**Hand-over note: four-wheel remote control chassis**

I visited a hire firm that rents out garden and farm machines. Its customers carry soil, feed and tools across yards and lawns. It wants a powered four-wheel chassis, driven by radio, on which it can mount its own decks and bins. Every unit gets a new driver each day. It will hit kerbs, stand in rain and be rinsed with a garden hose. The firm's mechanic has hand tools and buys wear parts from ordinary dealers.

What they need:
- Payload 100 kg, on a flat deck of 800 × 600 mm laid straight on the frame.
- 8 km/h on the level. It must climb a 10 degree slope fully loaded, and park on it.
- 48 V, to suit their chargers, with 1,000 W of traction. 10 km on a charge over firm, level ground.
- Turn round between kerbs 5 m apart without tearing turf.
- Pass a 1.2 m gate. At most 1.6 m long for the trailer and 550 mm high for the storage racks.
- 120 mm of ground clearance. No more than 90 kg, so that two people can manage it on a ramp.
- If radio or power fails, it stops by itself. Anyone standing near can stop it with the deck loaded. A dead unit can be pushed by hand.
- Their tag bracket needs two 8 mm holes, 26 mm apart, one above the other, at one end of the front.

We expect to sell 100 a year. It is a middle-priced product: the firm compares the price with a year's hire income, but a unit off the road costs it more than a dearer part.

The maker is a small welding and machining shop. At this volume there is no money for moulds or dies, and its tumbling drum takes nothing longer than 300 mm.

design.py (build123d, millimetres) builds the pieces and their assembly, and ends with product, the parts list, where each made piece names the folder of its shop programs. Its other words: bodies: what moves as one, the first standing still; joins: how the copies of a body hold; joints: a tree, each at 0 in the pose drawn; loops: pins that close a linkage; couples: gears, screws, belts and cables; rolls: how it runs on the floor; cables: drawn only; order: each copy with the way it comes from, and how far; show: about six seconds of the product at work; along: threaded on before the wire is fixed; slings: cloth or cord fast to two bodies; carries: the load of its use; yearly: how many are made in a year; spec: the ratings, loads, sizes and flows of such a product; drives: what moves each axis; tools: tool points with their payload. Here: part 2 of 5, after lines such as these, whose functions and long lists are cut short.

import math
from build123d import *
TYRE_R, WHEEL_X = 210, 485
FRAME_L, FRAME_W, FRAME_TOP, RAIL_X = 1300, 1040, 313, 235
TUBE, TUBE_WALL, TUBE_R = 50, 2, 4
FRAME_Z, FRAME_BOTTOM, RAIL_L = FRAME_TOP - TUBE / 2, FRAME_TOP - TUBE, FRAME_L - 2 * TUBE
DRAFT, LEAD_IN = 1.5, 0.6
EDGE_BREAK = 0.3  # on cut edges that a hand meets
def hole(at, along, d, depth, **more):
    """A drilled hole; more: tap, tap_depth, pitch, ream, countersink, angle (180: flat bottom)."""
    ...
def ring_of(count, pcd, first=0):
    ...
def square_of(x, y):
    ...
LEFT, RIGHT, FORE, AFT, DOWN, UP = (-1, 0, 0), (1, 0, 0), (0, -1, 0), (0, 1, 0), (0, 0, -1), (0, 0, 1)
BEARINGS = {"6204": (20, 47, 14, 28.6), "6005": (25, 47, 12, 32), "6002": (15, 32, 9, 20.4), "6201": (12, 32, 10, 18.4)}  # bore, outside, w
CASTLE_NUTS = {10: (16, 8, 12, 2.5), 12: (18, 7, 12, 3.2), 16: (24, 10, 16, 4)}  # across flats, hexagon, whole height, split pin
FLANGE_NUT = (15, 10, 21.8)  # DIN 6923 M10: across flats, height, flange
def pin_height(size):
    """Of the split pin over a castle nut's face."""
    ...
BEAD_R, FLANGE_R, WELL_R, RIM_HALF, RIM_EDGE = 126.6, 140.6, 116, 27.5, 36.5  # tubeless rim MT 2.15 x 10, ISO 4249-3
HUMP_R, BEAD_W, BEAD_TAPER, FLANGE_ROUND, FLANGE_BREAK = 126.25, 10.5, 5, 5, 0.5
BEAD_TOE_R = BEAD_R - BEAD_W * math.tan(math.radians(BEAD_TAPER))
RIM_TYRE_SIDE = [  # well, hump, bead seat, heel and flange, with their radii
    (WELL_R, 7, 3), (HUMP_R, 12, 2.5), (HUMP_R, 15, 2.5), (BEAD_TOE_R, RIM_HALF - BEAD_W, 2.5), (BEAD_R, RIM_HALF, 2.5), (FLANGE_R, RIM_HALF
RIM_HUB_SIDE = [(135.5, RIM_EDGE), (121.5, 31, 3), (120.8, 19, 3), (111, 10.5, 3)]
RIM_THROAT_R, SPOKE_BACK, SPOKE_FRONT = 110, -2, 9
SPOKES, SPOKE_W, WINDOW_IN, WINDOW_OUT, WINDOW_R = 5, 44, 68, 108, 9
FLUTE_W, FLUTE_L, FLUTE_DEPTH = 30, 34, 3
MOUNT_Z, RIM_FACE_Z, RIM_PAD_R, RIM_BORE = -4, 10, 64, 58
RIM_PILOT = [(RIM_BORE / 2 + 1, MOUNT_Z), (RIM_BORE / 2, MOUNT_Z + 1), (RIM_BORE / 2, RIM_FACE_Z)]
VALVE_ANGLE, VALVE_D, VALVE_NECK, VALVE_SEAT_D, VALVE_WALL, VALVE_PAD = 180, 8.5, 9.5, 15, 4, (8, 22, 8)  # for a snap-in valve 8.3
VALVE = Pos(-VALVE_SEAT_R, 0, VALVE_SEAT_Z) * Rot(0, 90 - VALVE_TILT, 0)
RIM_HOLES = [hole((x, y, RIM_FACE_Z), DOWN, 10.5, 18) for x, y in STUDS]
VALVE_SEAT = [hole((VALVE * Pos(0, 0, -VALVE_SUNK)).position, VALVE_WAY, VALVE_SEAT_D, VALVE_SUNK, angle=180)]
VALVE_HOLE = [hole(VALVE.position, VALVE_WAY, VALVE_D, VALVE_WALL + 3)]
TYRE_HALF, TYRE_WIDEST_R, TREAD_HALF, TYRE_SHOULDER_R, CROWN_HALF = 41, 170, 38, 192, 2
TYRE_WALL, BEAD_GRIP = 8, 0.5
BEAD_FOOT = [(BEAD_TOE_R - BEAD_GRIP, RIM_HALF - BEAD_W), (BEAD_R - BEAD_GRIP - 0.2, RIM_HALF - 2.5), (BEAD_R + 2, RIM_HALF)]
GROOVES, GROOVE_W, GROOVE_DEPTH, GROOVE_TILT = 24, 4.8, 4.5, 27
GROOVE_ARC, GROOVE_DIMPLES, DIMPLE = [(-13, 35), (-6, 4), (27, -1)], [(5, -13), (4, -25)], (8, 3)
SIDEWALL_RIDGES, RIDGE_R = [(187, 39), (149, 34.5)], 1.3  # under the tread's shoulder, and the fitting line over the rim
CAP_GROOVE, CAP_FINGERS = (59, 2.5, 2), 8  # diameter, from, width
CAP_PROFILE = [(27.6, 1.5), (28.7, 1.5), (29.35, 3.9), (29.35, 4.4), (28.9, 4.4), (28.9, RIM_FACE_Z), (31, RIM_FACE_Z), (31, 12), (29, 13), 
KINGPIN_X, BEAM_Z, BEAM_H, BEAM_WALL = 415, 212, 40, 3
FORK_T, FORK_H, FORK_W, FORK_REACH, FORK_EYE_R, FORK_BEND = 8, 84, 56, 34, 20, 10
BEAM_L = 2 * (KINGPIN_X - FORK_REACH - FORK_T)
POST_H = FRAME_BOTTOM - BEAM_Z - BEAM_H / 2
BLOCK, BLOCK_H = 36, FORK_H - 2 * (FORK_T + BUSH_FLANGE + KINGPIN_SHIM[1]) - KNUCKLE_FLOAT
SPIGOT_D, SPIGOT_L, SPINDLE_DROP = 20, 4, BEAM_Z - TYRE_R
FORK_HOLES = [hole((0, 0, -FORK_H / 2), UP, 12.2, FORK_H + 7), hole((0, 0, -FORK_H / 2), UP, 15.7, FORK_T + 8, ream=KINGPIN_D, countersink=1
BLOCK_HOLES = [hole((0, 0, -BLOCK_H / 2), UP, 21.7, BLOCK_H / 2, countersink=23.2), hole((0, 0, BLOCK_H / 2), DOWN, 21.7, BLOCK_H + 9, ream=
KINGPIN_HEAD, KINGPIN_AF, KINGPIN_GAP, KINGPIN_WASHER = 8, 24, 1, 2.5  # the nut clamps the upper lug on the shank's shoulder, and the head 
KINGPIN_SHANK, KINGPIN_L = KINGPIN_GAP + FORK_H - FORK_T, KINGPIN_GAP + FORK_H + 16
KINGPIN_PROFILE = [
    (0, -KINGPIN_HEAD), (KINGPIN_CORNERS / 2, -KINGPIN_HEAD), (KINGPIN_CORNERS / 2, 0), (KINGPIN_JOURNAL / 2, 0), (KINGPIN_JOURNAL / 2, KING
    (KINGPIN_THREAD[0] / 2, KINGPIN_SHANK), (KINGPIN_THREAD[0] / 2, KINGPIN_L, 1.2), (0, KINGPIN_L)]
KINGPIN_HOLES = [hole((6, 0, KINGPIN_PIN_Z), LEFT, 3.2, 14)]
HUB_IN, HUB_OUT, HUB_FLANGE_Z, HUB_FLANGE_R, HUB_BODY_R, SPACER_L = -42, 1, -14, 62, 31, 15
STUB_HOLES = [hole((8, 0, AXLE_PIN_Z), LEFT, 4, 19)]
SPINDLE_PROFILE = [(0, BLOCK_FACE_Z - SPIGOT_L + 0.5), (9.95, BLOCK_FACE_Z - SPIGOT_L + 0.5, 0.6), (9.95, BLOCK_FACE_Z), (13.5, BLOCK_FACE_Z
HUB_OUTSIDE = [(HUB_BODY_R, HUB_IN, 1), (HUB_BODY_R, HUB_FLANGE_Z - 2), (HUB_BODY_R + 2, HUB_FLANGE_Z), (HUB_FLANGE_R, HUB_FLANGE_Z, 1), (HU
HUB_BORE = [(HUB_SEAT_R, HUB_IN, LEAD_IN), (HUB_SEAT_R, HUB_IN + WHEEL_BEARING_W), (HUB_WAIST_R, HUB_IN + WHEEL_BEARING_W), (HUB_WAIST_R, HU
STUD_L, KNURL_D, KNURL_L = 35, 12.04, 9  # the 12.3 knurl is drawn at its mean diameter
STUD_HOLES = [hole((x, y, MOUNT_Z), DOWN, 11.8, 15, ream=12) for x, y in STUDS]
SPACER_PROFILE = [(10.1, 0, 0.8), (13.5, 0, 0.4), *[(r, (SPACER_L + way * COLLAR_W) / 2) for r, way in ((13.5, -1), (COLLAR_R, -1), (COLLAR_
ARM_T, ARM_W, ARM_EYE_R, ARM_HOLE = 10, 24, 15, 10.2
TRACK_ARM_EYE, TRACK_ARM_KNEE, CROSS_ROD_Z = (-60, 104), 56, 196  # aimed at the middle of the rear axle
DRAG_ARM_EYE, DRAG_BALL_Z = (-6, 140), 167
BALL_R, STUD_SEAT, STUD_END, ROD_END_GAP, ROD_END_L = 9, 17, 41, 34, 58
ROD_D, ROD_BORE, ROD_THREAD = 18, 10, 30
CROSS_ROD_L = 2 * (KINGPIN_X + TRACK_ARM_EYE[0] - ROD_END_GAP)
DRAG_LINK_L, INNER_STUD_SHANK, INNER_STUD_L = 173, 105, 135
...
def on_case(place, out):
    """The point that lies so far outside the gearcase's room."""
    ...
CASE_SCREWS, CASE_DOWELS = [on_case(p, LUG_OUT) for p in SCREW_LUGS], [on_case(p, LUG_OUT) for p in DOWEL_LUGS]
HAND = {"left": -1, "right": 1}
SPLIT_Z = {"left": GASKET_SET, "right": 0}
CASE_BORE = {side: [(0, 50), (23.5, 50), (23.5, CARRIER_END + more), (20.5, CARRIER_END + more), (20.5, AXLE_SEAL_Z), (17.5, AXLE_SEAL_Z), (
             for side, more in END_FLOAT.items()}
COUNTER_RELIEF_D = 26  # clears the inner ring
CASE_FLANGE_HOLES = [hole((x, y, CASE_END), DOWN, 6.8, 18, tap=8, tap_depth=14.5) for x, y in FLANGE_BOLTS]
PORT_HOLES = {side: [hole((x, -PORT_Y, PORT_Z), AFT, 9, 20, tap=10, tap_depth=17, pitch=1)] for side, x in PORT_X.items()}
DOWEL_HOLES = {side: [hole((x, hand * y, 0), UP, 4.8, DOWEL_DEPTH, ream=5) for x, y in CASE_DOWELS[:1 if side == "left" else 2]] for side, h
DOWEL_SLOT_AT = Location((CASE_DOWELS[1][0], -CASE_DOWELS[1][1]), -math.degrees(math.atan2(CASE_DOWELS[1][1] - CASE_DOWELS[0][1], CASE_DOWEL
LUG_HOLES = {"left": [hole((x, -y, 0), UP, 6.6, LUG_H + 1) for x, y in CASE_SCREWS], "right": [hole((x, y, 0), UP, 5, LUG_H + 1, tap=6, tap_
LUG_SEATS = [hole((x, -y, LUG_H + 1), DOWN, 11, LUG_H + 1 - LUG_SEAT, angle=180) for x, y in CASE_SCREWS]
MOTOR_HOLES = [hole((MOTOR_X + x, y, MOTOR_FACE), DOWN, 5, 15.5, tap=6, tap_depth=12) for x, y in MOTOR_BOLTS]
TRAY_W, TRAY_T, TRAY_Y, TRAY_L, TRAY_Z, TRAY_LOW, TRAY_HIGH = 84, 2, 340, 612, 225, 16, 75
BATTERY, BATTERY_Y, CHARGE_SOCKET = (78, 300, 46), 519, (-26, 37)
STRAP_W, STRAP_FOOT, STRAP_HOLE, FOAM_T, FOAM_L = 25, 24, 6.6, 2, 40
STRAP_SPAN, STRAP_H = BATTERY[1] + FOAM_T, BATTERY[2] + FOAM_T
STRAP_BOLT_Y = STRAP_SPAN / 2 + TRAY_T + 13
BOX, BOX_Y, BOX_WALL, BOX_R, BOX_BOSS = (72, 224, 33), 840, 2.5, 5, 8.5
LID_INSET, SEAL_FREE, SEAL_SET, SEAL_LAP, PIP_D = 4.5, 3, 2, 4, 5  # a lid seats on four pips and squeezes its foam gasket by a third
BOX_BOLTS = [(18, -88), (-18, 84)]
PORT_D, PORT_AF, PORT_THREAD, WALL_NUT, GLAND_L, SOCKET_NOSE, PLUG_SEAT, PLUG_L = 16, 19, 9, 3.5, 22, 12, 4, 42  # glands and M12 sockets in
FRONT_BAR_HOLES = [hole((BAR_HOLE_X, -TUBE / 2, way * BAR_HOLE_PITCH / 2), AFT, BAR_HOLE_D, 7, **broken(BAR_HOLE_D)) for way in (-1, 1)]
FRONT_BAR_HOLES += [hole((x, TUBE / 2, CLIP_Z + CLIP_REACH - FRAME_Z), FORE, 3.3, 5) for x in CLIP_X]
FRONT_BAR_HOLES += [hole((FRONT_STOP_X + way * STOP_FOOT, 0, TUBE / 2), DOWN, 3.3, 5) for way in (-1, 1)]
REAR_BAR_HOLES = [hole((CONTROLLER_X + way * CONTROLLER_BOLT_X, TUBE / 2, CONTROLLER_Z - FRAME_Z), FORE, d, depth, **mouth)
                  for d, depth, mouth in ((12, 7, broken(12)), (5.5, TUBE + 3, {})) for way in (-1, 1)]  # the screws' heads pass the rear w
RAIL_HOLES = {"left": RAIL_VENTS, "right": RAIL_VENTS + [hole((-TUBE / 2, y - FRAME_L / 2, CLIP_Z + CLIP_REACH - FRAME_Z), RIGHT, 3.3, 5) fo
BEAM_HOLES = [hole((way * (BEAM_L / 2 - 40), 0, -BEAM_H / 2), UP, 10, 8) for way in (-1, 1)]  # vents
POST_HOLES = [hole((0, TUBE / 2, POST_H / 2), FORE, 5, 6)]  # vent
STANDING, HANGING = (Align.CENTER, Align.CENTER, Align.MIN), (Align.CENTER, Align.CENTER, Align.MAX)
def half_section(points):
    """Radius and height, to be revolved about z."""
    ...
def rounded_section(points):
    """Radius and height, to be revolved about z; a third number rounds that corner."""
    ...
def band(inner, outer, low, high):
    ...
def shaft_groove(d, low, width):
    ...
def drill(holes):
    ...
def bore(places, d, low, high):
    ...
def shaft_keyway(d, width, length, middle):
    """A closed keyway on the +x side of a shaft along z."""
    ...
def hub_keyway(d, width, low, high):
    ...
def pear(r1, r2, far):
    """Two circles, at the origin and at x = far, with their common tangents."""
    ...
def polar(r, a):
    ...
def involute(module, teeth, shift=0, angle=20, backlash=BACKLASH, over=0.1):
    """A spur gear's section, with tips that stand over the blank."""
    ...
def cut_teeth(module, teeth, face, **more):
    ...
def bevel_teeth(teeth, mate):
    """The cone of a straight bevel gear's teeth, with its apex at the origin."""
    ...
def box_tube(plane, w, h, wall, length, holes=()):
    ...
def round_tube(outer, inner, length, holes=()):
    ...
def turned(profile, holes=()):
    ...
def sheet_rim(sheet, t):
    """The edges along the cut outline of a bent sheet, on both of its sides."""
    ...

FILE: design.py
def flat_plate(size, t, corner, cut=()):
    """cut: (x, y, diameter) of the holes that are cut with the outline."""
    with BuildPart() as plate:
        with BuildSketch():
            RectangleRounded(*size, corner)
            for x, y, d in cut:
                with Locations((x, y)):
                    Circle(d / 2, mode=Mode.SUBTRACT)
        extrude(amount=t)
    return plate.part


# ================================================================ frame
def frame_tube(plane, length, holes):
    """Its sawn ends are broken inside and outside."""
    with BuildPart() as tube:
        add(box_tube(plane, TUBE, TUBE, TUBE_WALL, length))
        chamfer(tube.faces().filter_by(plane).edges(), EDGE_BREAK)
        drill(holes)
    return tube.part


def make_front_crossbar():
    return frame_tube(Plane.YZ, FRAME_W, FRONT_BAR_HOLES)


def make_rear_crossbar():
    return frame_tube(Plane.YZ, FRAME_W, REAR_BAR_HOLES)


def make_left_rail():
    return frame_tube(Plane.XZ, RAIL_L, RAIL_HOLES["left"])


def make_right_rail():
    return frame_tube(Plane.XZ, RAIL_L, RAIL_HOLES["right"])


def make_pedestal():
    return box_tube(Plane.YZ, PEDESTAL, PEDESTAL, TUBE_WALL, PEDESTAL_L)


def make_motor_plate():
    with BuildPart() as plate:
        with BuildSketch():
            front = PEDESTAL_Y - STEER_Y
            with Locations((0, (front + MOTOR_PLATE_REAR) / 2)):
                RectangleRounded(PEDESTAL_L, MOTOR_PLATE_REAR - front, 2)
            Circle(STEPPER_PILOT / 2 + 0.15, mode=Mode.SUBTRACT)
        extrude(amount=MOTOR_PLATE_T)
        drill(MOTOR_PLATE_HOLES)
    return plate.part


def make_rack_bracket():
    return box_tube(Plane.YZ, BRACKET_W, BRACKET_H, TUBE_WALL, BRACKET_L)


def make_rack_plate():
    gear = Pos(STEER_X - RACK_PLATE_AT[0], STEER_Y - RACK_PLATE_AT[1]) * Rot(0, 0, -RACK_SKEW)
    return flat_plate(RACK_PLATE, PLATE_T, 1.5, [(*spot(gear)[:2], TOWER_HOLE), *[(*spot(gear, x, y)[:2], 9) for x, y in FEET]])


def make_gusset():
    with BuildPart() as gusset:
        with BuildSketch():
            Polygon((0, 5), (5, 0), (GUSSET, 0), (GUSSET, 3), (3, GUSSET), (0, GUSSET), align=None)
        extrude(amount=PLATE_T)
    return gusset.part


def make_bumper():
    return round_tube(BUMPER_D, BUMPER_D - 2 * TUBE_WALL, BUMPER_L, BUMPER_HOLES)


def make_bumper_arm():
    """It closes the bumper's end at the origin and runs back and up to the crossbar's underside."""
    back, up = TUBE / 2 - BUMPER_AT[0], FRAME_BOTTOM - BUMPER_AT[1]
    with BuildPart() as arm:
        with BuildSketch():
            with Locations(Location((back, up), math.degrees(math.atan2(up, back)))):
                SlotCenterToCenter(2 * math.hypot(back, up), BUMPER_D)
            with Locations((back, up)):
                Rectangle(4 * back, 4 * up, align=(Align.CENTER, Align.MIN), mode=Mode.SUBTRACT)
        extrude(amount=BUMPER_ARM_T)
        chamfer(arm.faces().filter_by(Plane.XY).edges(), 1)
    return arm.part


def make_axle_pad():
    return flat_plate(PAD, PAD_T, 6, [(x, y, 9) for x, y in PAD_BOLTS])


def make_saddle_cheek():
    with BuildPart() as cheek:
        with BuildSketch():
            with Locations((0, CHEEK_FOOT)):
                Rectangle(CHEEK_W, CHEEK_TOP - CHEEK_FOOT, align=(Align.CENTER, Align.MIN))
            Circle(AXLE_TUBE_D / 2, mode=Mode.SUBTRACT)
            with Locations(*[Rot(0, 0, CASE_TILT) * Pos(x, y) for x, y in FLANGE_BOLTS if y > 1]):
                Circle(ACCESS_D / 2, mode=Mode.SUBTRACT)
        extrude(amount=PAD_T)
    return cheek.part


def make_lever_plate():
    with BuildPart() as plate:
        add(flat_plate(LEVER_PLATE, LEVER_PLATE_T, 4))
        drill(LEVER_PLATE_HOLES)
    return plate.part


# ================================================================ front axle
def make_front_beam():
    return box_tube(Plane.YZ, TUBE, BEAM_H, BEAM_WALL, BEAM_L, BEAM_HOLES)


def make_axle_post():
    with BuildPart() as post:
        with BuildSketch():
            RectangleRounded(TUBE, TUBE, TUBE_R)
            RectangleRounded(TUBE - 2 * TUBE_WALL, TUBE - 2 * TUBE_WALL, TUBE_R - TUBE_WALL, mode=Mode.SUBTRACT)
        extrude(amount=POST_H)
        drill(POST_HOLES)
    return post.part


def fork_lug():
    """A lug in plan, from the end of its bend to its eye."""
    root = FORK_BEND - FORK_REACH
    far = math.hypot(root, FORK_W / 2)
    touch = math.atan2(FORK_W / 2, root) - math.acos(FORK_EYE_R / far)
    with BuildSketch() as lug:
        with BuildLine():
            Polyline(polar(FORK_EYE_R, touch), (root, FORK_W / 2), (root, -FORK_W / 2), polar(FORK_EYE_R, -touch))
            ThreePointArc(polar(FORK_EYE_R, -touch), (FORK_EYE_R, 0), polar(FORK_EYE_R, touch))
        make_face()
    return lug.sketch


def make_fork():
    with BuildPart() as fork:
        with BuildSketch(Plane.XZ):
            with Locations((-FORK_REACH - FORK_T, 0)):
                RectangleRounded(FORK_H, FORK_H, FORK_BEND + FORK_T, align=(Align.MIN, Align.CENTER))
            with Locations((-FORK_REACH, 0)):
                RectangleRounded(FORK_H, FORK_H - 2 * FORK_T, FORK_BEND, align=(Align.MIN, Align.CENTER), mode=Mode.SUBTRACT)
            with Locations((FORK_BEND - FORK_REACH, 0)):
                Rectangle(FORK_H, FORK_H, align=(Align.MIN, Align.CENTER), mode=Mode.SUBTRACT)
        extrude(amount=FORK_W / 2, both=True)
        with BuildSketch(Plane.XY.offset(-FORK_H / 2), Plane.XY.offset(FORK_H / 2 - FORK_T)):
            add(fork_lug())
        extrude(amount=FORK_T, dir=UP)
        drill(FORK_HOLES)
    return fork.part


def make_knuckle_block():
    with BuildPart() as block:
        Box(BLOCK, BLOCK, BLOCK_H)
        drill([*BLOCK_HOLES, hole((BLOCK / 2, 0, -SPINDLE_DROP), LEFT, SPIGOT_D, SPIGOT_L)])
    return block.part


def make_spindle():
    return turned(SPINDLE_PROFILE, STUB_HOLES)


def make_kingpin():
    with BuildPart() as pin:
        revolve(half_section(KINGPIN_PROFILE), Axis.Z)
        with BuildSketch(Plane.XY.offset(-KINGPIN_HEAD)):
            RegularPolygon(KINGPIN_AF / 2, 6, major_radius=False)
        extrude(amount=KINGPIN_HEAD + KINGPIN_L, mode=Mode.INTERSECT)
        drill(KINGPIN_HOLES)
    return pin.part


def steering_arm(path):
    """A flat arm from the knuckle block's face through path to its eye."""
    with BuildPart() as arm:
        with BuildSketch() as plan:
            for a, b in zip([(0, 0), *path], path):
                with Locations(Location(((a[0] + b[0]) / 2, (a[1] + b[1]) / 2), math.degrees(math.atan2(b[1] - a[1], b[0] - a[0])))):
                    SlotCenterToCenter(math.dist(a, b), ARM_W)
            with Locations(path[-1]):
                Circle(ARM_EYE_R)
                Circle(ARM_HOLE / 2, mode=Mode.SUBTRACT)
            Rectangle(2 * BLOCK, BLOCK, mode=Mode.SUBTRACT)
            fillet([v for v in plan.vertices() if abs(math.dist((v.X, v.Y), path[-1]) - ARM_EYE_R) < 1e-3 and len([e for e in plan.edges().filter_by(GeomType.LINE) if e.distance_to(v) < 1e-3])], 10)
        extrude(amount=ARM_T / 2, both=True)
    return arm.part


def make_track_arm():
    return steering_arm([(0, TRACK_ARM_KNEE), TRACK_ARM_EYE])


def make_drag_arm():
    return steering_arm([DRAG_ARM_EYE])


def make_front_hub():
    return turned(HUB_OUTSIDE + HUB_BORE[::-1], STUD_HOLES)


def make_spacer():
    return turned(SPACER_PROFILE)


def make_cross_rod():
    return round_tube(ROD_D, ROD_BORE, CROSS_ROD_L, CROSS_ROD_HOLES)


def make_drag_link():
    return round_tube(ROD_D, ROD_BORE, DRAG_LINK_L, DRAG_LINK_HOLES)


def make_rod_end_housing():
    with BuildPart() as housing:
        revolve(half_section([(0, -12), (10, -12), (12, -10), (15, -10, 2), (15, 8, 2), (9.5, 8), (7, 5), (0, 5)]), Axis.Z)
        with Locations(Plane.YZ.offset(11)):
            Cylinder(7.5, 12, align=STANDING)
            Cylinder(6, ROD_END_L - 11, align=STANDING)
        Sphere(BALL_R + 0.03, mode=Mode.SUBTRACT)
    return housing.part


def make_rod_end_stud():
    with BuildPart() as stud:
        Sphere(BALL_R)
        revolve(half_section([(0, 0), (4.5, 0), (4.5, 10), (8, 12), (10, 15), (10, STUD_SEAT), (5, STUD_SEAT), (5, STUD_END, 0.8), (0, STUD_END)]), Axis.Z)
        drill([hole((5, 0, STUD_SEAT + ARM_T + pin_height(10)), LEFT, CASTLE_NUTS[10][3], 10)])
    return stud.part


def make_inner_joint_socket():
    with BuildPart() as socket:
        revolve(half_section([(0, -5), (7, -5), (10, -8), (SOCKET_D / 2, -8, 2), (SOCKET_D / 2, SOCKET_L, 1), (6, SOCKET_L), (6, 2 * SOCKET_L, 1), (0, 2 * SOCKET_L)]), Axis.Z)
        Sphere(BALL_R + 0.03, mode=Mode.SUBTRACT)
        with Locations((0, SOCKET_D / 2, SOCKET_L - 4), (0, -SOCKET_D / 2, SOCKET_L - 4)):
            Box(SOCKET_D, 4, 8, mode=Mode.SUBTRACT)  # flats for a 24 spanner
    return socket.part


def make_inner_joint_stud():
    with BuildPart() as stud:
        Sphere(BALL_R)
        revolve(half_section([(0, 0), (5, 0), (5, 14), (7, 20), (7, INNER_STUD_SHANK), (6, INNER_STUD_SHANK), (6, INNER_STUD_L, 1), (0, INNER_STUD_L)]), Axis.Z)
    return stud.part


# ================================================================ wheels
def mirrored(points):
    return [(r, -z, *radius) for r, z, *radius in reversed(points)]


def rim_barrel(tyre_side):
    return rounded_section([*tyre_side, *RIM_HUB_SIDE, (RIM_THROAT_R, SPOKE_BACK), *mirrored(RIM_HUB_SIDE)])


def valve_face():
    """Cast square to the valve, for its bead."""
    with Locations(VALVE * lift(VALVE_WALL)):
        Cone(VALVE_D, VALVE_D + 14, 8, align=STANDING, mode=Mode.SUBTRACT)


def rim_centre(stock=0):
    """The spokes and the pad that the nuts clamp."""
    with BuildPart() as centre:
        revolve(band(0, RIM_THROAT_R + 3, SPOKE_BACK, SPOKE_FRONT), Axis.Z)
        revolve(half_section([(0, MOUNT_Z - stock), (RIM_PAD_R - stock / 2, MOUNT_Z - stock), (RIM_PAD_R + 1, SPOKE_BACK), (RIM_PAD_R + 0.5, SPOKE_FRONT), (RIM_PAD_R - stock / 2, RIM_FACE_Z + stock), (0, RIM_FACE_Z + stock)]), Axis.Z)
        with BuildSketch(Plane.XY.offset(SPOKE_BACK)) as windows:
            Circle(WINDOW_OUT)
            Circle(WINDOW_IN, mode=Mode.SUBTRACT)
            with PolarLocations(WINDOW_OUT, SPOKES):
                Rectangle(WINDOW_OUT, SPOKE_W, mode=Mode.SUBTRACT)
            fillet(windows.vertices(), WINDOW_R)
        extrude(amount=SPOKE_FRONT - SPOKE_BACK, taper=-4, mode=Mode.SUBTRACT)
        with BuildSketch(Plane.XY.offset(SPOKE_BACK), mode=Mode.PRIVATE) as boss:
            with PolarLocations(WINDOW_OUT + 2, 1, VALVE_ANGLE):
                RectangleRounded(*VALVE_PAD[:2], 2)
        for way in (DOWN, UP):
            extrude(boss.sketch, amount=VALVE_PAD[2], dir=way, taper=4)  # backs the valve's seat
        with BuildSketch(Plane.XY.offset(SPOKE_FRONT)):
            with PolarLocations((WINDOW_IN + WINDOW_OUT) / 2, SPOKES):
                RectangleRounded(FLUTE_L, FLUTE_W, 7)
        extrude(amount=FLUTE_DEPTH, dir=DOWN, taper=30, mode=Mode.SUBTRACT)
    return centre.part


def make_rim():
    with BuildPart() as rim:
        revolve(rim_barrel(mirrored(RIM_TYRE_SIDE) + RIM_TYRE_SIDE), Axis.Z)
        chamfer([edge for way in (-1, 1) for edge in rim.edges().filter_by(GeomType.CIRCLE).sort_by_distance((0, FLANGE_R, way * RIM_EDGE))[:1]], FLANGE_BREAK)
        add(rim_centre())
        valve_face()
        revolve(half_section([(0, MOUNT_Z), *RIM_PILOT, (0, RIM_FACE_Z)]), Axis.Z, mode=Mode.SUBTRACT)
        bore([(0, 0)], CAP_GROOVE[0], CAP_GROOVE[1], sum(CAP_GROOVE[1:]))
        drill(RIM_HOLES + VALVE_SEAT + VALVE_HOLE)
    return rim.part


def tyre_section(inset):
    """Everything inside the tyre's outline, less inset."""
    shoulder, wall = (TYRE_SHOULDER_R - inset / 2, TREAD_HALF - inset), (TYRE_WIDEST_R, TYRE_HALF - inset)
    heel, toe = (FLANGE_R + 0.5, RIM_HALF + 3 - inset), (BEAD_TOE_R - BEAD_GRIP - 1, RIM_HALF - inset)
    with BuildSketch(Plane.XZ) as section:
        with BuildLine():
            Line((TYRE_R - inset, -CROWN_HALF), (TYRE_R - inset, CROWN_HALF))
            for way in (1, -1):
                TangentArc(*[(r, way * z) for r, z in ((TYRE_R - inset, CROWN_HALF), shoulder)], tangent=(0, way))
                ThreePointArc(*[(r, way * z) for r, z in (shoulder, wall, heel)])
                Polyline(*[(r, way * z) for r, z in (heel, (FLANGE_R - 3, toe[1]), toe)])
            Line(toe, *mirrored([toe]))
        make_face()
    return section.sketch


def make_tyre():
    sag = TYRE_R - TYRE_SHOULDER_R
    crown, tilt = ((TREAD_HALF - CROWN_HALF) ** 2 + sag ** 2) / (2 * sag), math.radians(GROOVE_TILT)
    face = Plane((TYRE_R - crown * (1 - math.cos(tilt)), 0, CROWN_HALF + crown * math.sin(tilt)), x_dir=(-math.sin(tilt), 0, math.cos(tilt)), z_dir=(math.cos(tilt), 0, math.sin(tilt)))
    with BuildPart() as groove:
        with BuildSketch(face.offset(4)):
            SlotArc(Edge.make_three_point_arc(*[(u, -v) for u, v in GROOVE_ARC]), GROOVE_W)
        extrude(amount=-16)
        with Locations((TYRE_R - crown, 0, CROWN_HALF)):
            Cylinder(crown - GROOVE_DEPTH, 2 * TYRE_HALF, rotation=(90, 0, 0), mode=Mode.SUBTRACT)
        with BuildSketch(face.offset(-GROOVE_DEPTH)):
            with Locations(*GROOVE_DIMPLES):
                SlotOverall(*DIMPLE)
        extrude(amount=2 * GROOVE_DEPTH)
    with BuildPart() as tyre:
        revolve(tyre_section(0), Axis.Z)
        with BuildSketch(Plane.XZ):
            with Locations(*SIDEWALL_RIDGES, *mirrored(SIDEWALL_RIDGES)):
                Circle(RIDGE_R)
        revolve(axis=Axis.Z)
        revolve(half_section([(0, -RIM_HALF), *mirrored(BEAD_FOOT), *BEAD_FOOT, (0, RIM_HALF)]), Axis.Z, mode=Mode.SUBTRACT)
        with PolarLocations(0, GROOVES):
            add(groove.part, mode=Mode.SUBTRACT)
        with PolarLocations(0, GROOVES, 180 / GROOVES):
            add(groove.part.mirror(Plane.XY), mode=Mode.SUBTRACT)
        revolve(tyre_section(TYRE_WALL), Axis.Z, mode=Mode.SUBTRACT)
    return tyre.part


def make_valve():
    """z inward from its seat; the hole squeezes its rubber neck."""
    bead = VALVE_WALL + 0.3
    return turned([(0, -4), (7, -4), (7, 0), (VALVE_NECK / 2, 0), (VALVE_NECK / 2, bead), (5.5, bead), (4, 18), (4, 24), (4.6, 24), (4.6, 32, 1), (0, 32)])


def make_wheel_stud():
    return turned([*shank(10, STUD_L)[:2], (5, -KNURL_L), (KNURL_D / 2, 1 - KNURL_L), (KNURL_D / 2, 0), (9, 0), (9, 4, 1), (0, 4)])


def make_wheel_nut():
    flats, high, flange = FLANGE_NUT
    with BuildPart() as nut:
        add(hexagon(flats, 0, high))
        revolve(half_section([(0, 0), (flange / 2, 0), (flange / 2, 1.5), (flats / 2 - 0.5, 3.2), (0, 3.2)]), Axis.Z)
        bore([(0, 0)], 10, 0, high)
    return nut.part


def make_hub_cap():
    with BuildPart() as cap:
        revolve(half_section(CAP_PROFILE), Axis.Z)
        with PolarLocations(RIM_BORE / 2, CAP_FINGERS):
            Box(6, 3, RIM_FACE_Z, align=STANDING, mode=Mode.SUBTRACT)
    return cap.part


# ================================================================ steering gear
def yoke_outline():
    with BuildSketch() as oval:
        add(pear(YOKE_BOSS_R, YOKE_EAR_R, YOKE_BOLT_X))
        mirror(about=Plane.YZ)
    return oval.sketch


def housing_casting(stock=0):
    """Parted on the rack's middle plane; stock lies on the faces that are milled."""
    lean = math.tan(math.radians(DRAFT))
    with BuildPart() as casting:
        with Locations(Plane.YZ.shift_origin((0, RACK_Y, 0))):
            add(turned([(0, HOUSING_START - 0.7), (CUFF_R, HOUSING_START), (CUFF_R, HOUSING_START + CUFF_L), (HOUSING_R, HOUSING_START + CUFF_L + 3), (HOUSING_R, HOUSING_END), (0, HOUSING_END + 0.8)]))
        revolve(half_section([(0, TOE_BOTTOM), (TOE_R - 0.6, TOE_BOTTOM, 3), (TOE_R, TOWER_BOTTOM - 4), (TOWER_R + TOWER_BOTTOM * lean, TOWER_BOTTOM), (TOWER_R, 0), (TOWER_R - (TOWER_TOP + stock) * lean, TOWER_TOP + stock), (0, TOWER_TOP + stock)]), Axis.Z)
        for x, y in FEET:
            with BuildSketch():
                with Locations((x, (y + RACK_Y) / 2)):
                    SlotCenterToCenter(abs(y - RACK_Y), 2 * FOOT_R, rotation=90)
            extrude(amount=FOOT_TOP + stock, taper=DRAFT)
        with BuildSketch(Plane.XZ.offset(-RACK_Y)):
            add(yoke_outline())
        extrude(amount=RACK_Y - YOKE_FACE + stock)
        if stock:
            with BuildSketch(Plane.YZ):
                Polygon(*[(YOKE_FACE - stock + abs(z) * lean, z) for z in (-20, 0, 20)], (YOKE_FACE - 2 * stock, 20), (YOKE_FACE - 2 * stock, -20), align=None)
            extrude(amount=YOKE_BOLT_X + YOKE_EAR_R + 1, both=True, mode=Mode.SUBTRACT)
        with Locations(Plane((RACK_END, RACK_Y, 0), z_dir=AFT)):
            add(turned([(0, 0), (SENSOR_BOSS_R, 0), (SENSOR_BOSS_R, SENSOR_BOSS_Y - RACK_Y - 0.3), (0, SENSOR_BOSS_Y - RACK_Y)]))
    return casting.part


def make_rack_housing():
    with BuildPart() as housing:
        add(housing_casting())
        bore([(0, 0)], BEARINGS["6002"][1], PINION_SEAT, TOWER_TOP)
        bore([(0, 0)], TOWER_GROOVE[0], TOWER_GROOVE[1], sum(TOWER_GROOVE[1:]))
        bore([(0, 0)], CHAMBER_D, CHAMBER_FLOOR, PINION_SEAT)
        with Locations((0, 0, TOWER_TOP)):
            Cone(BEARINGS["6002"][1] / 2, BEARINGS["6002"][1] / 2 + LEAD_IN, LEAD_IN, align=HANGING, mode=Mode.SUBTRACT)
        with Locations(Plane((HOUSING_START + BUSH_SEAT_L - 1, RACK_Y, 0), z_dir=RIGHT)):
            Cone(RACK_BUSH[1] / 2 - 0.1, RACK_WAY_D / 2, 0.55, align=STANDING, mode=Mode.SUBTRACT)  # the drill's point
        drill([hole((0, YOKE_FACE, 0), AFT, YOKE_D, RACK_Y - YOKE_FACE), *TOE_HOLE, *FOOT_HOLES, *FOOT_SEATS, *YOKE_HOLES, *HOUSING_HOLES])
    return housing.part


def make_rack():
    """z along the rack, teeth toward +y."""
    tip, root, slope = RACK_PITCH_LINE + RACK_MODULE, RACK_PITCH_LINE - 1.25 * RACK_MODULE, math.tan(math.radians(20))
    gap = math.pi * RACK_MODULE / 4 + BACKLASH / 4
    with BuildPart() as rack:
        revolve(half_section(RACK_PROFILE), Axis.Z)
        with Locations((0, tip, RACK_FLAT)):
            Box(RACK_D, RACK_D, RACK_END - RACK_FLAT, align=(Align.CENTER, Align.MIN, Align.MIN), mode=Mode.SUBTRACT)
        with BuildSketch(Plane.YZ):
            with Locations(*[(0, k * math.pi * RACK_MODULE) for k in RACK_GAPS]):
                Polygon(*[(y, way * (gap + (y - RACK_PITCH_LINE) * slope)) for y, way in ((root, -1), (tip, -1), (tip, 1), (root, 1))], align=None)
        extrude(amount=RACK_D / 2, both=True, mode=Mode.SUBTRACT)
        drill(RACK_HOLES)
    return rack.part


def make_steering_pinion():
    with BuildPart() as pinion:
        revolve(half_section(PINION_PROFILE), Axis.Z)
        revolve(shaft_groove(*PINION_GROOVE), Axis.Z, mode=Mode.SUBTRACT)
        cut_teeth(RACK_MODULE, STEER_TEETH, STEER_FACE, shift=STEER_SHIFT)
        shaft_keyway(STEER_SHAFT_D, *PINION_KEY)
    return pinion.part


def make_coupling():
    """One hub; its tenon stands under z = 0."""
    with BuildPart() as hub:
        revolve(half_section([(STEER_SHAFT_D / 2, -TENON[1]), (COUPLING_D / 2, -TENON[1]), (COUPLING_D / 2, COUPLING_HUB, 0.5), (STEER_SHAFT_D / 2, COUPLING_HUB, 0.5)]), Axis.Z)
        with GridLocations(COUPLING_D + TENON[0], 0, 2, 1):
            Box(COUPLING_D, COUPLING_D, TENON[1], align=HANGING, mode=Mode.SUBTRACT)
        hub_keyway(STEER_SHAFT_D, PINION_KEY[0], 0, COUPLING_HUB)
        drill([hole((0, -COUPLING_D / 2, COUPLING_HUB / 2), AFT, 6, COUPLING_D / 2)])
    return hub.part


def make_coupling_disc():
    with BuildPart() as disc:
        revolve(band(8, COUPLING_D / 2, -COUPLING_DISC / 2, COUPLING_DISC / 2), Axis.Z)
        for way, turn in ((-1, 0), (1, 90)):
            with Locations((0, 0, way * COUPLING_DISC / 2)):
                Box(TENON[0] + 0.04, COUPLING_D + 2, 2 * TENON[1] + 0.4, rotation=(0, 0, turn), mode=Mode.SUBTRACT)
    return disc.part


def make_yoke():
    with BuildPart() as yoke:
        revolve(half_section(YOKE_PROFILE), Axis.Z)
        bore([(0, 0)], YOKE_POCKET_D, YOKE_L - YOKE_POCKET, YOKE_L)
        Cylinder(RACK_BUSH[0] / 2, 2 * YOKE_D, rotation=(0, 90, 0), mode=Mode.SUBTRACT)
    return yoke.part


def make_yoke_spring():
    return round_tube(YOKE_SPRING["outer"], YOKE_SPRING["outer"] - 2 * YOKE_SPRING["wire"], YOKE_SPRING["fitted_length"])


def make_yoke_cover():
    with BuildPart() as cover:
        with BuildSketch():
            add(yoke_outline())
            with GridLocations(2 * YOKE_BOLT_X, 0, 2, 1):
                Circle(3.3, mode=Mode.SUBTRACT)
        extrude(amount=YOKE_COVER_T)
        drill(YOKE_COVER_HOLES)
    return cover.part

def make_bellows():
    folds = []
    for k in range(BELLOWS_FOLDS):
        z = BELLOWS_FIRST + k * BELLOWS_PITCH
        crest = BELLOWS_CREST - 4 * (k == BELLOWS_FOLDS - 1)
        folds += [(BELLOWS_ROOT, z - BELLOWS_PITCH / 2), (crest, z - 1.2), (crest, z + 1.2)]
    outside = [(CUFF_R + BELLOWS_WALL, 0), (CUFF_R + BELLOWS_WALL, CUFF_L), *folds, (22, BELLOWS_L - 22), (7 + BELLOWS_WALL, BELLOWS_L - 10), (7 + BELLOWS_WALL, BELLOWS_L)]
    return turned(outside + [(r - BELLOWS_WALL - 1.5 * (r > BELLOWS_ROOT), z) for r, z in reversed(outside)], BELLOWS_VENT)


def make_end_cap():
    return turned(END_CAP_PROFILE)


def make_hose_clip(d):
    with BuildPart() as clip:
        revolve(band(d / 2, d / 2 + 0.8, 0, 9), Axis.Z)
        with Locations((d / 2 + 4.3, 0, 4.5)):
            Box(8, 14, 9)
            Cylinder(3.5, 30, rotation=(90, 0, 0))
    return clip.part


def make_spring_clip(d):
    with BuildPart() as clip:
        revolve(band(d / 2, d / 2 + 0.8, 0, 7), Axis.Z)
        with Locations((0, d / 2 + 1.5, 0)):
            with GridLocations(7, 0, 2, 1):
                Box(0.8, 3.6, 7, align=STANDING)  # ears for the pliers
        Cylinder(d / 2, 7, align=STANDING, mode=Mode.SUBTRACT)
    return clip.part


def make_centre_switch():
    return turned([(0, 0), (6, 0, 0.5), (6, SENSOR_L - 5), (4, SENSOR_L - 5), (3, SENSOR_L), (0, SENSOR_L)])


def make_stepper_case():
    """Its face lies on z = 0, its shaft points to -z."""
    with BuildPart() as case:
        with BuildSketch():
            RectangleRounded(STEPPER, STEPPER, 4)
        extrude(amount=STEPPER_FLANGE)
        seams = (STEPPER_FLANGE, STEPPER_BELLS[0], STEPPER_L - STEPPER_BELLS[1], STEPPER_L)
        for low, high, side in zip(seams, seams[1:], (STEPPER, STEPPER_STACK, STEPPER)):
            with BuildSketch(Plane.XY.offset(low)) as stack:
                Rectangle(side, side)
                with GridLocations(side, side, 2, 2):
                    RectangleRounded(2 * STEPPER_RELIEF, 2 * STEPPER_RELIEF, 6.5, mode=Mode.SUBTRACT)
                chamfer([v for v in stack.vertices() if max(abs(v.X), abs(v.Y)) > side / 2 - 0.01], 3.5)
            extrude(amount=high - low)
        chamfer(case.edges().group_by(Axis.Z)[-1], 1)
        Cylinder(STEPPER_PILOT / 2, 2, align=HANGING)
        with Locations(*[(x, STEPPER / 2, STEPPER_L - STEPPER_BELLS[1] / 2) for x in STEPPER_LEADS]):
            Box(14, 6, 11)  # outlets of the encoder's and the windings' leads
        bore(STEPPER_BOLTS, 6.5, 0, STEPPER_FLANGE)
        bore([(0, 0)], 14.1, -2, 30)
        bore([(0, 0)], 16, STEPPER_L - 5, STEPPER_L)
    return case.part


def make_stepper_shaft():
    """z along the shaft from the motor's face."""
    with BuildPart() as shaft:
        revolve(half_section([(0, -29.9), (7, -29.9), (7, STEPPER_SHAFT, 0.8), (0, STEPPER_SHAFT)]), Axis.Z)
        shaft_keyway(STEER_SHAFT_D, *STEPPER_KEY)
    return shaft.part


# ================================================================ rear axle
def case_lugs(hand):
    with BuildSketch() as lugs:
        for place in SCREW_LUGS + DOWEL_LUGS:
            x, y = on_case(place, LUG_OUT - 6)
            with Locations(Location((x, hand * y), hand * place[1])):
                SlotCenterToCenter(12, 2 * LUG_R)
    return lugs.sketch


def motor_pillars():
    with BuildSketch() as pillars:
        with Locations((MOTOR_X, 0)):
            with PolarLocations((MOTOR_PCD - PILLAR_L) / 2, MOTOR_EARS):
                SlotCenterToCenter(PILLAR_L, 2 * PILLAR_R)
    return pillars.sketch


def case_room(side, stock=0):
    with BuildPart() as room:
        extrude(pear(ROOM_R, ROOM_END_R, MOTOR_X), amount=ROOM_H[side], taper=DRAFT)
        fillet(room.edges().group_by(Axis.Z)[-1], 3)
        bowl = [(BOWL_R - 6, 0), (BOWL_R - 8.5, BOWL_H - 6, 4), (21, BOWL_H - 6)] if side == "left" else [(27, 0), (26, CARRIER_SEAT - 4), (21, CARRIER_SEAT - 1)]
        revolve(half_section([(0, 0), *bowl, (20, CARRIER_END - 2), (0, CARRIER_END - 2)]), Axis.Z)
        with Locations((COUNTER_X, 0, COUNTER_SEATS[side] - stock)):
            Cone(COUNTER_BOSS_R, COUNTER_BOSS_R + 2, BOWL_H, align=STANDING, mode=Mode.SUBTRACT)
    return room.part


def case_outside(side, stock=0):
    """One half, with its joint face on z = 0; stock lies on the faces that are milled."""
    hand, lean = HAND[side], math.tan(math.radians(DRAFT))
    with BuildPart() as casting:
        extrude(pear(ROOM_R + CASE_WALL, ROOM_END_R + CASE_WALL, MOTOR_X), amount=CASE_H[side], taper=DRAFT)
        fillet(casting.edges().group_by(Axis.Z)[-1], 4)
        bowl = [(BOWL_R, 0), (BOWL_R - 2, BOWL_H, 4), (BOSS_R + 0.6, BOWL_H)] if side == "left" else [(BOSS_R + 4, 0), (BOSS_R + 3, CASE_H[side]), (BOSS_R + 1, CASE_H[side] + 3)]
        revolve(half_section([(0, 0), *bowl, (BOSS_R - stock * lean, CASE_END + stock), (0, CASE_END + stock)]), Axis.Z)
        if side == "right":
            with Locations((MOTOR_X, 0, CASE_H[side])):
                Cone(MOTOR_PAD_R + 0.5, MOTOR_PAD_R - stock / 4, MOTOR_FACE + stock - CASE_H[side], align=STANDING)
            extrude(motor_pillars(), amount=MOTOR_FACE + stock, taper=DRAFT)
        else:
            with BuildSketch(Plane.XY.offset(CASE_H[side] - 4)):
                with Locations(*[Location(polar(BOWL_R - 1, math.radians(-angle)), -angle) for x, angle in SCREW_LUGS if x == 0]):
                    RectangleRounded(16, RIB_W, 3)
            extrude(amount=BOWL_H - CASE_H[side] - 2, taper=2)
        extrude(pear(ROOM_R + CASE_WALL + JOINT_RIM, ROOM_END_R + CASE_WALL + JOINT_RIM, MOTOR_X), amount=JOINT_RIM_H, taper=5)
        extrude(case_lugs(hand), amount=LUG_H, taper=2)
        with BuildSketch(Plane((0, -PORT_Y - stock, 0), x_dir=RIGHT, z_dir=(0, -1, lean * bool(stock)))):
            with Locations((PORT_X[side], PORT_Z)):
                Circle(PORT_R)
                Polygon((-PORT_R - 0.5, -PORT_Z), (PORT_R + 0.5, -PORT_Z), (PORT_R, 0), (-PORT_R, 0), align=None)
        extrude(amount=15 + stock, dir=AFT)
    return casting.part


def case_half(side):
    seat, (_, outer, width, _) = COUNTER_SEATS[side], BEARINGS["6201"]
    with BuildPart() as half:
        add(case_outside(side))
        add(case_room(side), mode=Mode.SUBTRACT)
        split(bisect_by=Plane.XY.offset(SPLIT_Z[side]))
        revolve(half_section(CASE_BORE[side]), Axis.Z, mode=Mode.SUBTRACT)
        bore([(COUNTER_X, 0)], outer, seat, seat + width + END_FLOAT[side])
        bore([(COUNTER_X, 0)], COUNTER_RELIEF_D, seat, seat + width + 1)
        with Locations((COUNTER_X, 0, seat)):
            Cone(outer / 2 + LEAD_IN, outer / 2, LEAD_IN, align=STANDING, mode=Mode.SUBTRACT)
        drill(CASE_FLANGE_HOLES + PORT_HOLES[side] + DOWEL_HOLES[side] + LUG_HOLES[side])
        if side == "left":
            drill(LUG_SEATS)
            with BuildSketch():
                with Locations(DOWEL_SLOT_AT):
                    SlotOverall(*DOWEL_SLOT)
            extrude(amount=DOWEL_DEPTH, mode=Mode.SUBTRACT)
        else:
            bore([(MOTOR_X, 0)], MOTOR_PILOT, ROOM_H[side] - 1, MOTOR_FACE)
            bore([(MOTOR_X, 0)], MOTOR_RING_SEAT[0], MOTOR_FACE - MOTOR_RING_SEAT[1], MOTOR_FACE)
            drill(MOTOR_HOLES)
    return half.part


def make_left_gearcase():
    return case_half("left")


def make_right_gearcase():
    return case_half("right")


def make_gasket():
    with BuildPart() as gasket:
        with BuildSketch():
            add(pear(ROOM_R + CASE_WALL + JOINT_RIM, ROOM_END_R + CASE_WALL + JOINT_RIM, MOTOR_X))
            add(case_lugs(1))
            add(pear(ROOM_R, ROOM_END_R, MOTOR_X), mode=Mode.SUBTRACT)
        extrude(amount=GASKET_T)
        bore(CASE_SCREWS, 6.6, 0, GASKET_T)
        bore(CASE_DOWELS, 5.2, 0, GASKET_T)
    return gasket.part


def make_final_gear():
    with BuildPart() as gear:
        revolve(half_section(FINAL_OUTSIDE + FINAL_BORE[::-1]), Axis.Z)
        drill(FINAL_HOLES)
        cut_teeth(FINAL_MODULE, FINAL_TEETH, FINAL_FACE, shift=-FINAL_SHIFT)
    return gear.part


def make_differential_cup():
    return turned(CUP_OUTSIDE + CUP_BORE[::-1], CUP_HOLES)


def make_cross_pin():
    return turned(CROSS_PIN_PROFILE, CROSS_PIN_HOLES)


def make_countershaft():
    with BuildPart() as shaft:
        revolve(half_section(COUNTER_PROFILE), Axis.Z)
        cut_teeth(FINAL_MODULE, COUNTER_TEETH, COUNTER_FACE, shift=FINAL_SHIFT)
        shaft_keyway(WHEEL_BORE, *COUNTER_KEY)
    return shaft.part


def make_counter_wheel():
    with BuildPart() as wheel:
        revolve(half_section(WHEEL_PROFILE), Axis.Z)
        hub_keyway(WHEEL_BORE, COUNTER_KEY[0], *WHEEL_FACE)
        cut_teeth(FIRST_MODULE, WHEEL_TEETH, WHEEL_FACE)
    return wheel.part


def make_side_gear():
    hub = SIDE_HUB_D / 2 - 0.03
    with BuildPart() as gear:
        revolve(half_section([(0, SIDE_FRONT), (12.6, SIDE_FRONT), (15.2, 7.6), (24, 10.8), (18.1, SIDE_BACK), (hub, SIDE_BACK), (hub, SIDE_HUB, 0.5), (0, SIDE_HUB)]), Axis.Z)
        add(bevel_teeth(SIDE_TEETH, SPIDER_TEETH), mode=Mode.INTERSECT)
        revolve(band(0, hub, SIDE_FRONT, SIDE_BACK), Axis.Z)
        extrude(involute(SPLINE_MODULE, SPLINE_TEETH, shift=SPLINE_SHIFT + 0.06, angle=SPLINE_ANGLE, backlash=SPLINE_PLAY, over=0.05), amount=SIDE_HUB, mode=Mode.SUBTRACT)
        bore([(0, 0)], SPLINE_BORE, 0, SIDE_HUB)
    return gear.part


def make_spider_gear():
    with BuildPart() as gear:
        revolve(half_section([(CROSS_PIN_D / 2 + 0.02, 14.9), (8.3, 14.9), (11.6, 12.5), (18.2, 18.7), (10.7, SPIDER_BACK), (CROSS_PIN_D / 2 + 0.02, SPIDER_BACK)]), Axis.Z)
        add(bevel_teeth(SPIDER_TEETH, SIDE_TEETH), mode=Mode.INTERSECT)
    return gear.part


def make_thrust_pad():
    with BuildPart() as pad:
        revolve(band(CROSS_PIN_D / 2 + 0.1, THRUST_PAD_D / 2, 0, THRUST_PAD_T), Axis.Z)
        with Locations((0, 0, THRUST_PAD_T - CUP_BORE_R)):
            Cylinder(CUP_BORE_R, 2 * THRUST_PAD_D, rotation=(0, 90, 0), mode=Mode.INTERSECT)
    return pad.part


def half_shaft(side):
    with BuildPart() as shaft:
        revolve(half_section(half_shaft_profile(side)), Axis.Z)
        revolve(rounded_section(half_shaft_waist(side)), Axis.Z, mode=Mode.SUBTRACT)
        cut_teeth(SPLINE_MODULE, SPLINE_TEETH, spline_face(side), shift=SPLINE_SHIFT, angle=SPLINE_ANGLE, backlash=SPLINE_PLAY)
        shaft_keyway(DRUM_HUB_BORE, *DRUM_KEY)
        drill(STUB_HOLES)
    return shaft.part


def make_left_half_shaft():
    return half_shaft("left")


def make_right_half_shaft():
    return half_shaft("right")


def make_axle_tube():
    return round_tube(AXLE_TUBE_D, AXLE_TUBE_D - 2 * AXLE_TUBE_WALL, AXLE_TUBE_L)


def make_tube_flange():
    with BuildPart() as flange:
        revolve(half_section(TUBE_FLANGE_OUTSIDE + TUBE_FLANGE_BORE[::-1]), Axis.Z)
        revolve(rounded_section(TUBE_NECK), Axis.Z, mode=Mode.SUBTRACT)
        drill(TUBE_FLANGE_HOLES)
    return flange.part


def make_axle_end():
    with BuildPart() as end:
        revolve(half_section(AXLE_END_OUTSIDE + AXLE_END_BORE[::-1]), Axis.Z)
        bore([(0, 0)], AXLE_END_GROOVE[0], AXLE_END_GROOVE[1], sum(AXLE_END_GROOVE[1:]))
        drill(AXLE_END_HOLES + ACCESS_HOLES)
    return end.part


def make_drum():
    with BuildPart() as drum:
        revolve(half_section(DRUM_OUTSIDE + DRUM_SEAT + DRUM_INSIDE), Axis.Z)
        hub_keyway(DRUM_HUB_BORE, DRUM_KEY[0], DRUM_BOSS_Z, HUB_OUT)
        drill(STUD_SEATS + STUD_HOLES)
    return drum.part


def make_drum_brake():
    """Backplate with two shoes, their anchor, and a cable stop for either side of the vehicle."""
    face = BACKPLATE_Z + BACKPLATE_T
    with BuildPart() as brake:
        revolve(half_section([(29.05, BACKPLATE_Z), (DRUM_R + 4, BACKPLATE_Z, 2), (DRUM_R + 4, face + 6), (DRUM_R + 2, face + 6), (DRUM_R + 2, face), (29.05, face)]), Axis.Z)
        with BuildSketch(Plane.XY.offset(face)):
            Circle(DRUM_BORE / 2 - 0.6)
            Circle(DRUM_BORE / 2 - 15, mode=Mode.SUBTRACT)
            Rectangle(DRUM_BORE, 14, mode=Mode.SUBTRACT)
            with Locations((-CAM_X, 0)):
                Circle(7.5)
        extrude(amount=30)
        with Locations((CAM_X, 0, BACKPLATE_Z)):
            Cylinder(9, BACKPLATE_Z - CAM_Z - CAM_T / 2 - 0.2, align=HANGING)
        with Locations(*[(CABLE_STOP_X - 2, way * CAM_ARM, BACKPLATE_Z) for way in (-1, 1)]):
            Box(4, 14, BACKPLATE_Z - CAM_Z + 7, align=HANGING)
        drill([hole((CABLE_STOP_X, way * CAM_ARM, CAM_Z), LEFT, 2.5, 4) for way in (-1, 1)])
        bore([(CAM_X, 0)], CAM_D, CAM_Z, face)
        bore(BACKPLATE_BOLTS, 6.6, BACKPLATE_Z, face)
    return brake.part


def make_brake_cam():
    """The drum brake's cam, shaft and lever; the shoes' springs turn it back."""
    face = BACKPLATE_Z + BACKPLATE_T + 0.2
    with BuildPart() as cam:
        with BuildSketch(Plane.XY.offset(CAM_Z - CAM_T / 2)):
            add(pear(11, 7, CAM_ARM))
        extrude(amount=CAM_T)
        revolve(band(0, CAM_D / 2 - 0.04, CAM_Z, face), Axis.Z)
        with Locations((0, 0, face)):
            Box(9.8, 15, 28, align=STANDING)
    return cam.part


def make_hand_brake():
    """The lever's bracket, with its back on z = 0: pivot, ratchet, two stops, and an adjuster for each cable."""
    with BuildPart() as bracket:
        with BuildSketch():
            Polygon((-55, 16), (-55, 0), (-14, HAND_FLOOR), (58, HAND_FLOOR), (58, -8), (36, 16), align=None)
        extrude(amount=3)
        with BuildSketch(Plane.YZ.offset(-14)):
            Polygon((HAND_FLOOR, 0), (HAND_FLOOR + 3, 0), (HAND_FLOOR + 3, HAND_W - 3), (12, HAND_W - 3), (12, HAND_W), (HAND_FLOOR, HAND_W), align=None)
        extrude(amount=28)
        with Locations((14, HAND_FLOOR, 0)):
            Box(44, 3, HAND_W, align=Align.MIN)
        with BuildSketch(Plane.XY.offset(3)):
            Polygon((0, 0), *[polar(40 - 2 * (k % 2), math.radians(-10 + 2 * k)) for k in range(17)], align=None)
        extrude(amount=3)
        Cylinder(5, HAND_W, align=STANDING)
        with Locations((36, -11), Rot(0, 0, HAND_SWING) * Pos(-24, -11)):
            Cylinder(3, HAND_W - 6, align=STANDING)
        with Locations(*[Plane((HAND_ARM, HAND_FLOOR, z), z_dir=FORE) for z in HAND_CABLES]):
            Cylinder(4.5, BARREL_L, align=STANDING)
        drill([hole((HAND_ARM, HAND_FLOOR + 3, z), FORE, 2.5, BARREL_L + 3) for z in HAND_CABLES])
        bore(HAND_BOLTS, 6.6, 0, 3)
    return bracket.part


def make_hand_brake_lever():
    """Cranked, so that the fingers clear the crossbar; the button in its grip lifts the pawl."""
    low, high, out, grip = 6.2, HAND_W - 3.2, 40, HAND_L - 105
    with BuildPart() as lever:
        with BuildSketch(Plane.XZ):
            Polygon((-30, low), (70, low), (grip, out - 8), (grip, out + 8), (grip - 12, out + 8), (62, high), (-30, high), align=None)
        extrude(amount=8, both=True)
        revolve(band(0, 11, low, high), Axis.Z)
        with Locations((43.5, 0, 3.2)):
            Box(6.5, 6, 3, align=STANDING)  # pawl
        with Locations(Plane((grip, 0, out), z_dir=RIGHT)):
            add(turned([(0, 0), (13, 0, 1), (13, HAND_L - grip, 3), (5, HAND_L - grip), (5, HAND_L - grip + 8, 1), (0, HAND_L - grip + 8)]))
        bore([(0, 0)], 10.1, low, high)
    return lever.part


def make_motor_stator():
    """Its face lies on z = 0, its shaft points to -z."""
    with BuildPart() as stator:
        revolve(half_section([(MOTOR_JOURNAL / 2 + 0.05, -MOTOR_PILOT_L), (MOTOR_PILOT / 2 - 0.01, -MOTOR_PILOT_L, 0.5), (MOTOR_PILOT / 2 - 0.01, 0), (MOTOR_R - 4, 0, 3), (MOTOR_R - 4, MOTOR_RIBBED), (MOTOR_R - 1, MOTOR_RIBBED), (MOTOR_R - 3, MOTOR_L, 3), (7.55, MOTOR_L), (7.55, MOTOR_L - 14), (30.5, MOTOR_L - 14), (30.5, 14), (MOTOR_JOURNAL / 2 + 0.05, 14)]), Axis.Z)
        with BuildSketch(Plane.XY.offset(MOTOR_BELL)):
            with PolarLocations(MOTOR_R - 3, MOTOR_RIBS):
                Rectangle(6, 4.5)
        extrude(amount=MOTOR_RIBBED - MOTOR_BELL)
        with BuildSketch():
            with PolarLocations(MOTOR_PCD / 2 - 10, MOTOR_EARS):
                SlotCenterToCenter(20, 2 * MOTOR_EAR_R)
        extrude(amount=MOTOR_BELL)
        with Locations(*[(x, y, MOTOR_RIBBED) for x, y in ring_of(MOTOR_EARS, BELL_LUG_PCD, 180 / MOTOR_EARS)]):
            Cylinder(BELL_LUG_R, BELL_LUG_L, align=STANDING)  # the rear end bell's lugs and their screws
            Cylinder(4.25, BELL_LUG_L + 5, align=STANDING)
        bore(MOTOR_BOLTS, 6.6, 0, MOTOR_BELL)
        bore(BRAKE_BOLTS, 5, MOTOR_L - 13, MOTOR_L)
    return stator.part


def make_motor_rotor():
    tip, root = (z - MOTOR_FACE for z in MOTOR_PINION_FACE)
    with BuildPart() as rotor:
        revolve(half_section([
            (0, tip), (MOTOR_TIP_R, tip, 0.4), (MOTOR_TIP_R, root, 0.4), (MOTOR_NECK / 2, root), (MOTOR_NECK / 2, -MOTOR_PILOT_L - 6), (MOTOR_JOURNAL / 2, -MOTOR_PILOT_L - 2),
            (MOTOR_JOURNAL / 2, 14.2), (30, 14.2), (30, MOTOR_L - 14.2), (7.5, MOTOR_L - 14.2), (7.5, MOTOR_L + 6), (7, MOTOR_L + 6), (7, MOTOR_L + MOTOR_TAIL, 0.5), (0, MOTOR_L + MOTOR_TAIL)]), Axis.Z)
        cut_teeth(FIRST_MODULE, MOTOR_TEETH, (tip, root))
        shaft_keyway(14, *BRAKE_KEY)
    return rotor.part


def make_brake_body():
    inner, aside = BRAKE_BORE / 2, math.degrees(math.asin((RELEASE_W / 2 + PEG_R) / PEG_CIRCLE))
    with BuildPart() as body:
        revolve(half_section([(inner, 0), (BRAKE_R, 0), (BRAKE_R, 7), (49.5, 7), (49.5, 14), (BRAKE_R, 14), (BRAKE_R, BRAKE_L, 1), (inner, BRAKE_L), (inner, 14.1), (39, 14.1), (39, 6.9), (inner, 6.9)]), Axis.Z)
        with Locations(*[(*polar(PEG_CIRCLE, math.radians(a)), BRAKE_L) for a in (RELEASE_AT + aside, RELEASE_AT - RELEASE_SWING - aside)]):
            Cylinder(PEG_R, RELEASE_T, align=STANDING)  # the release lever's stops
        bore([(0, 0)], BRAKE_BORE + 4, BRAKE_L - 12, BRAKE_L - 8)
        bore(BRAKE_BOLTS, 5.3, 0, BRAKE_L)
    return body.part


def make_release_lever():
    """Its hub closes the brake's bore; ramps inside draw the armature back and latch at either end."""
    stem = BRAKE_BORE / 2 - 0.05
    with BuildPart() as lever:
        revolve(half_section([(0, -11.9), (stem + 1.8, -11.9), (stem + 1.8, -8.1), (stem, -8.1), (stem, 0.1), (26, 0.1), (26, RELEASE_T, 1), (0, RELEASE_T)]), Axis.Z)
        with BuildSketch(Plane.XY.offset(0.1)):
            with Locations((RELEASE_L / 2, 0)):
                SlotCenterToCenter(RELEASE_L, RELEASE_W)
        extrude(amount=RELEASE_T - 0.1)
        with Locations((RELEASE_L, 0, 0.1)):
            add(turned([(0, -32), (8, -32, 2), (8, -4), (5, 0), (0, 0)]))
    return lever.part


def make_brake_disc():
    with BuildPart() as disc:
        revolve(half_section([(7, 7), (38.5, 7), (38.5, 14), (15, 14), (15, 27), (7, 27)]), Axis.Z)
        hub_keyway(14, BRAKE_KEY[0], 7, 27)
    return disc.part


def make_port_plug(height):
    """M10 x 1 with a collar; the taller one is the breather."""
    with BuildPart() as plug:
        revolve(half_section([(0, -8), (5, -8, 0.6), (5, 0), (7, 0), (7, 3), (4, 3), (4, height, 1), (0, height)]), Axis.Z)
        with BuildSketch(Plane.XY.offset(3)):
            RegularPolygon(5, 6, major_radius=False)
        extrude(amount=6)
    return plug.part


# ================================================================ electrics
def make_tray():
    with BuildPart() as tray:
        with BuildSketch(Plane.XZ):
            RectangleRounded(TRAY_W, 2 * TRAY_HIGH, 2 * TRAY_T, align=(Align.CENTER, Align.MIN))
            with Locations((0, TRAY_T)):
                RectangleRounded(TRAY_W - 2 * TRAY_T, 2 * TRAY_HIGH, TRAY_T, align=(Align.CENTER, Align.MIN), mode=Mode.SUBTRACT)
            with Locations((-TRAY_W / 2, TRAY_LOW), (TRAY_W / 2, TRAY_HIGH)):
                Rectangle(TRAY_W, 2 * TRAY_HIGH, align=(Align.CENTER, Align.MIN), mode=Mode.SUBTRACT)
        extrude(amount=-TRAY_L)
        chamfer(sheet_rim(tray, TRAY_T), EDGE_BREAK)
        for x, y, d in tray_holes():
            bore([(x, y)], d, 0, TRAY_T)
    return tray.part


def tray_holes():
    return [(0, BATTERY_Y - TRAY_Y + way * STRAP_BOLT_Y, STRAP_HOLE) for way in (-1, 1)] + [(x, BOX_Y - TRAY_Y + y, 4.5) for x, y in BOX_BOLTS]


def make_hold_down():
    leg, end, t = STRAP_SPAN / 2, STRAP_SPAN / 2 + TRAY_T + STRAP_FOOT, TRAY_T
    with BuildPart() as strap:
        with BuildSketch(Plane.YZ) as side:
            Polygon((0, STRAP_H), (leg, STRAP_H), (leg, 0), (end, 0), (end, t), (leg + t, t), (leg + t, STRAP_H + t), (0, STRAP_H + t), align=None)
            for corners, r in ((((leg, STRAP_H), (leg + t, t)), t), (((leg, 0), (leg + t, STRAP_H + t)), 2 * t)):
                fillet([v for v in side.vertices() if any(math.dist((v.X, v.Y), c) < 1e-3 for c in corners)], r)
            mirror(about=Plane.YZ)
        extrude(amount=STRAP_W / 2, both=True)
        chamfer(sheet_rim(strap, t), EDGE_BREAK)
        bore([(0, -STRAP_BOLT_Y), (0, STRAP_BOLT_Y)], STRAP_HOLE, 0, t)
    return strap.part


def make_foam_pad():
    return flat_plate((STRAP_W, FOAM_L), 3, 2)  # squeezed to FOAM_T


def lid_screws(size):
    return square_of(size[0] - 2 * LID_INSET, size[1] - 2 * LID_INSET)


def tub(size, ports, bosses=(), bolts=()):
    """An open box with a screw post in each corner."""
    with BuildPart() as box:
        with BuildSketch():
            RectangleRounded(*size[:2], BOX_R)
        extrude(amount=size[2])
        with BuildSketch(Plane.XY.offset(BOX_WALL)):
            RectangleRounded(size[0] - 2 * BOX_WALL, size[1] - 2 * BOX_WALL, BOX_R - BOX_WALL)
            with Locations(*lid_screws(size)):
                Circle(4, mode=Mode.SUBTRACT)
        extrude(amount=size[2], mode=Mode.SUBTRACT)
        with Locations(*lid_screws(size)):
            Cylinder(PIP_D / 2, size[2] + SEAL_SET, align=STANDING)
        bore(lid_screws(size), 2.3, size[2] - 11, size[2] + SEAL_SET)
        for place in bosses:
            with Locations(place):
                Cylinder(3.6, BOX_BOSS, align=STANDING)
            bore([place], 2.3, 1.2, BOX_BOSS)
        for place in bolts:
            bore([place], 4.5, 0, BOX_WALL)
        drill([hole(at, -Vector(out), PORT_D + 0.3, BOX_WALL) for at, out in ports])
    return box.part
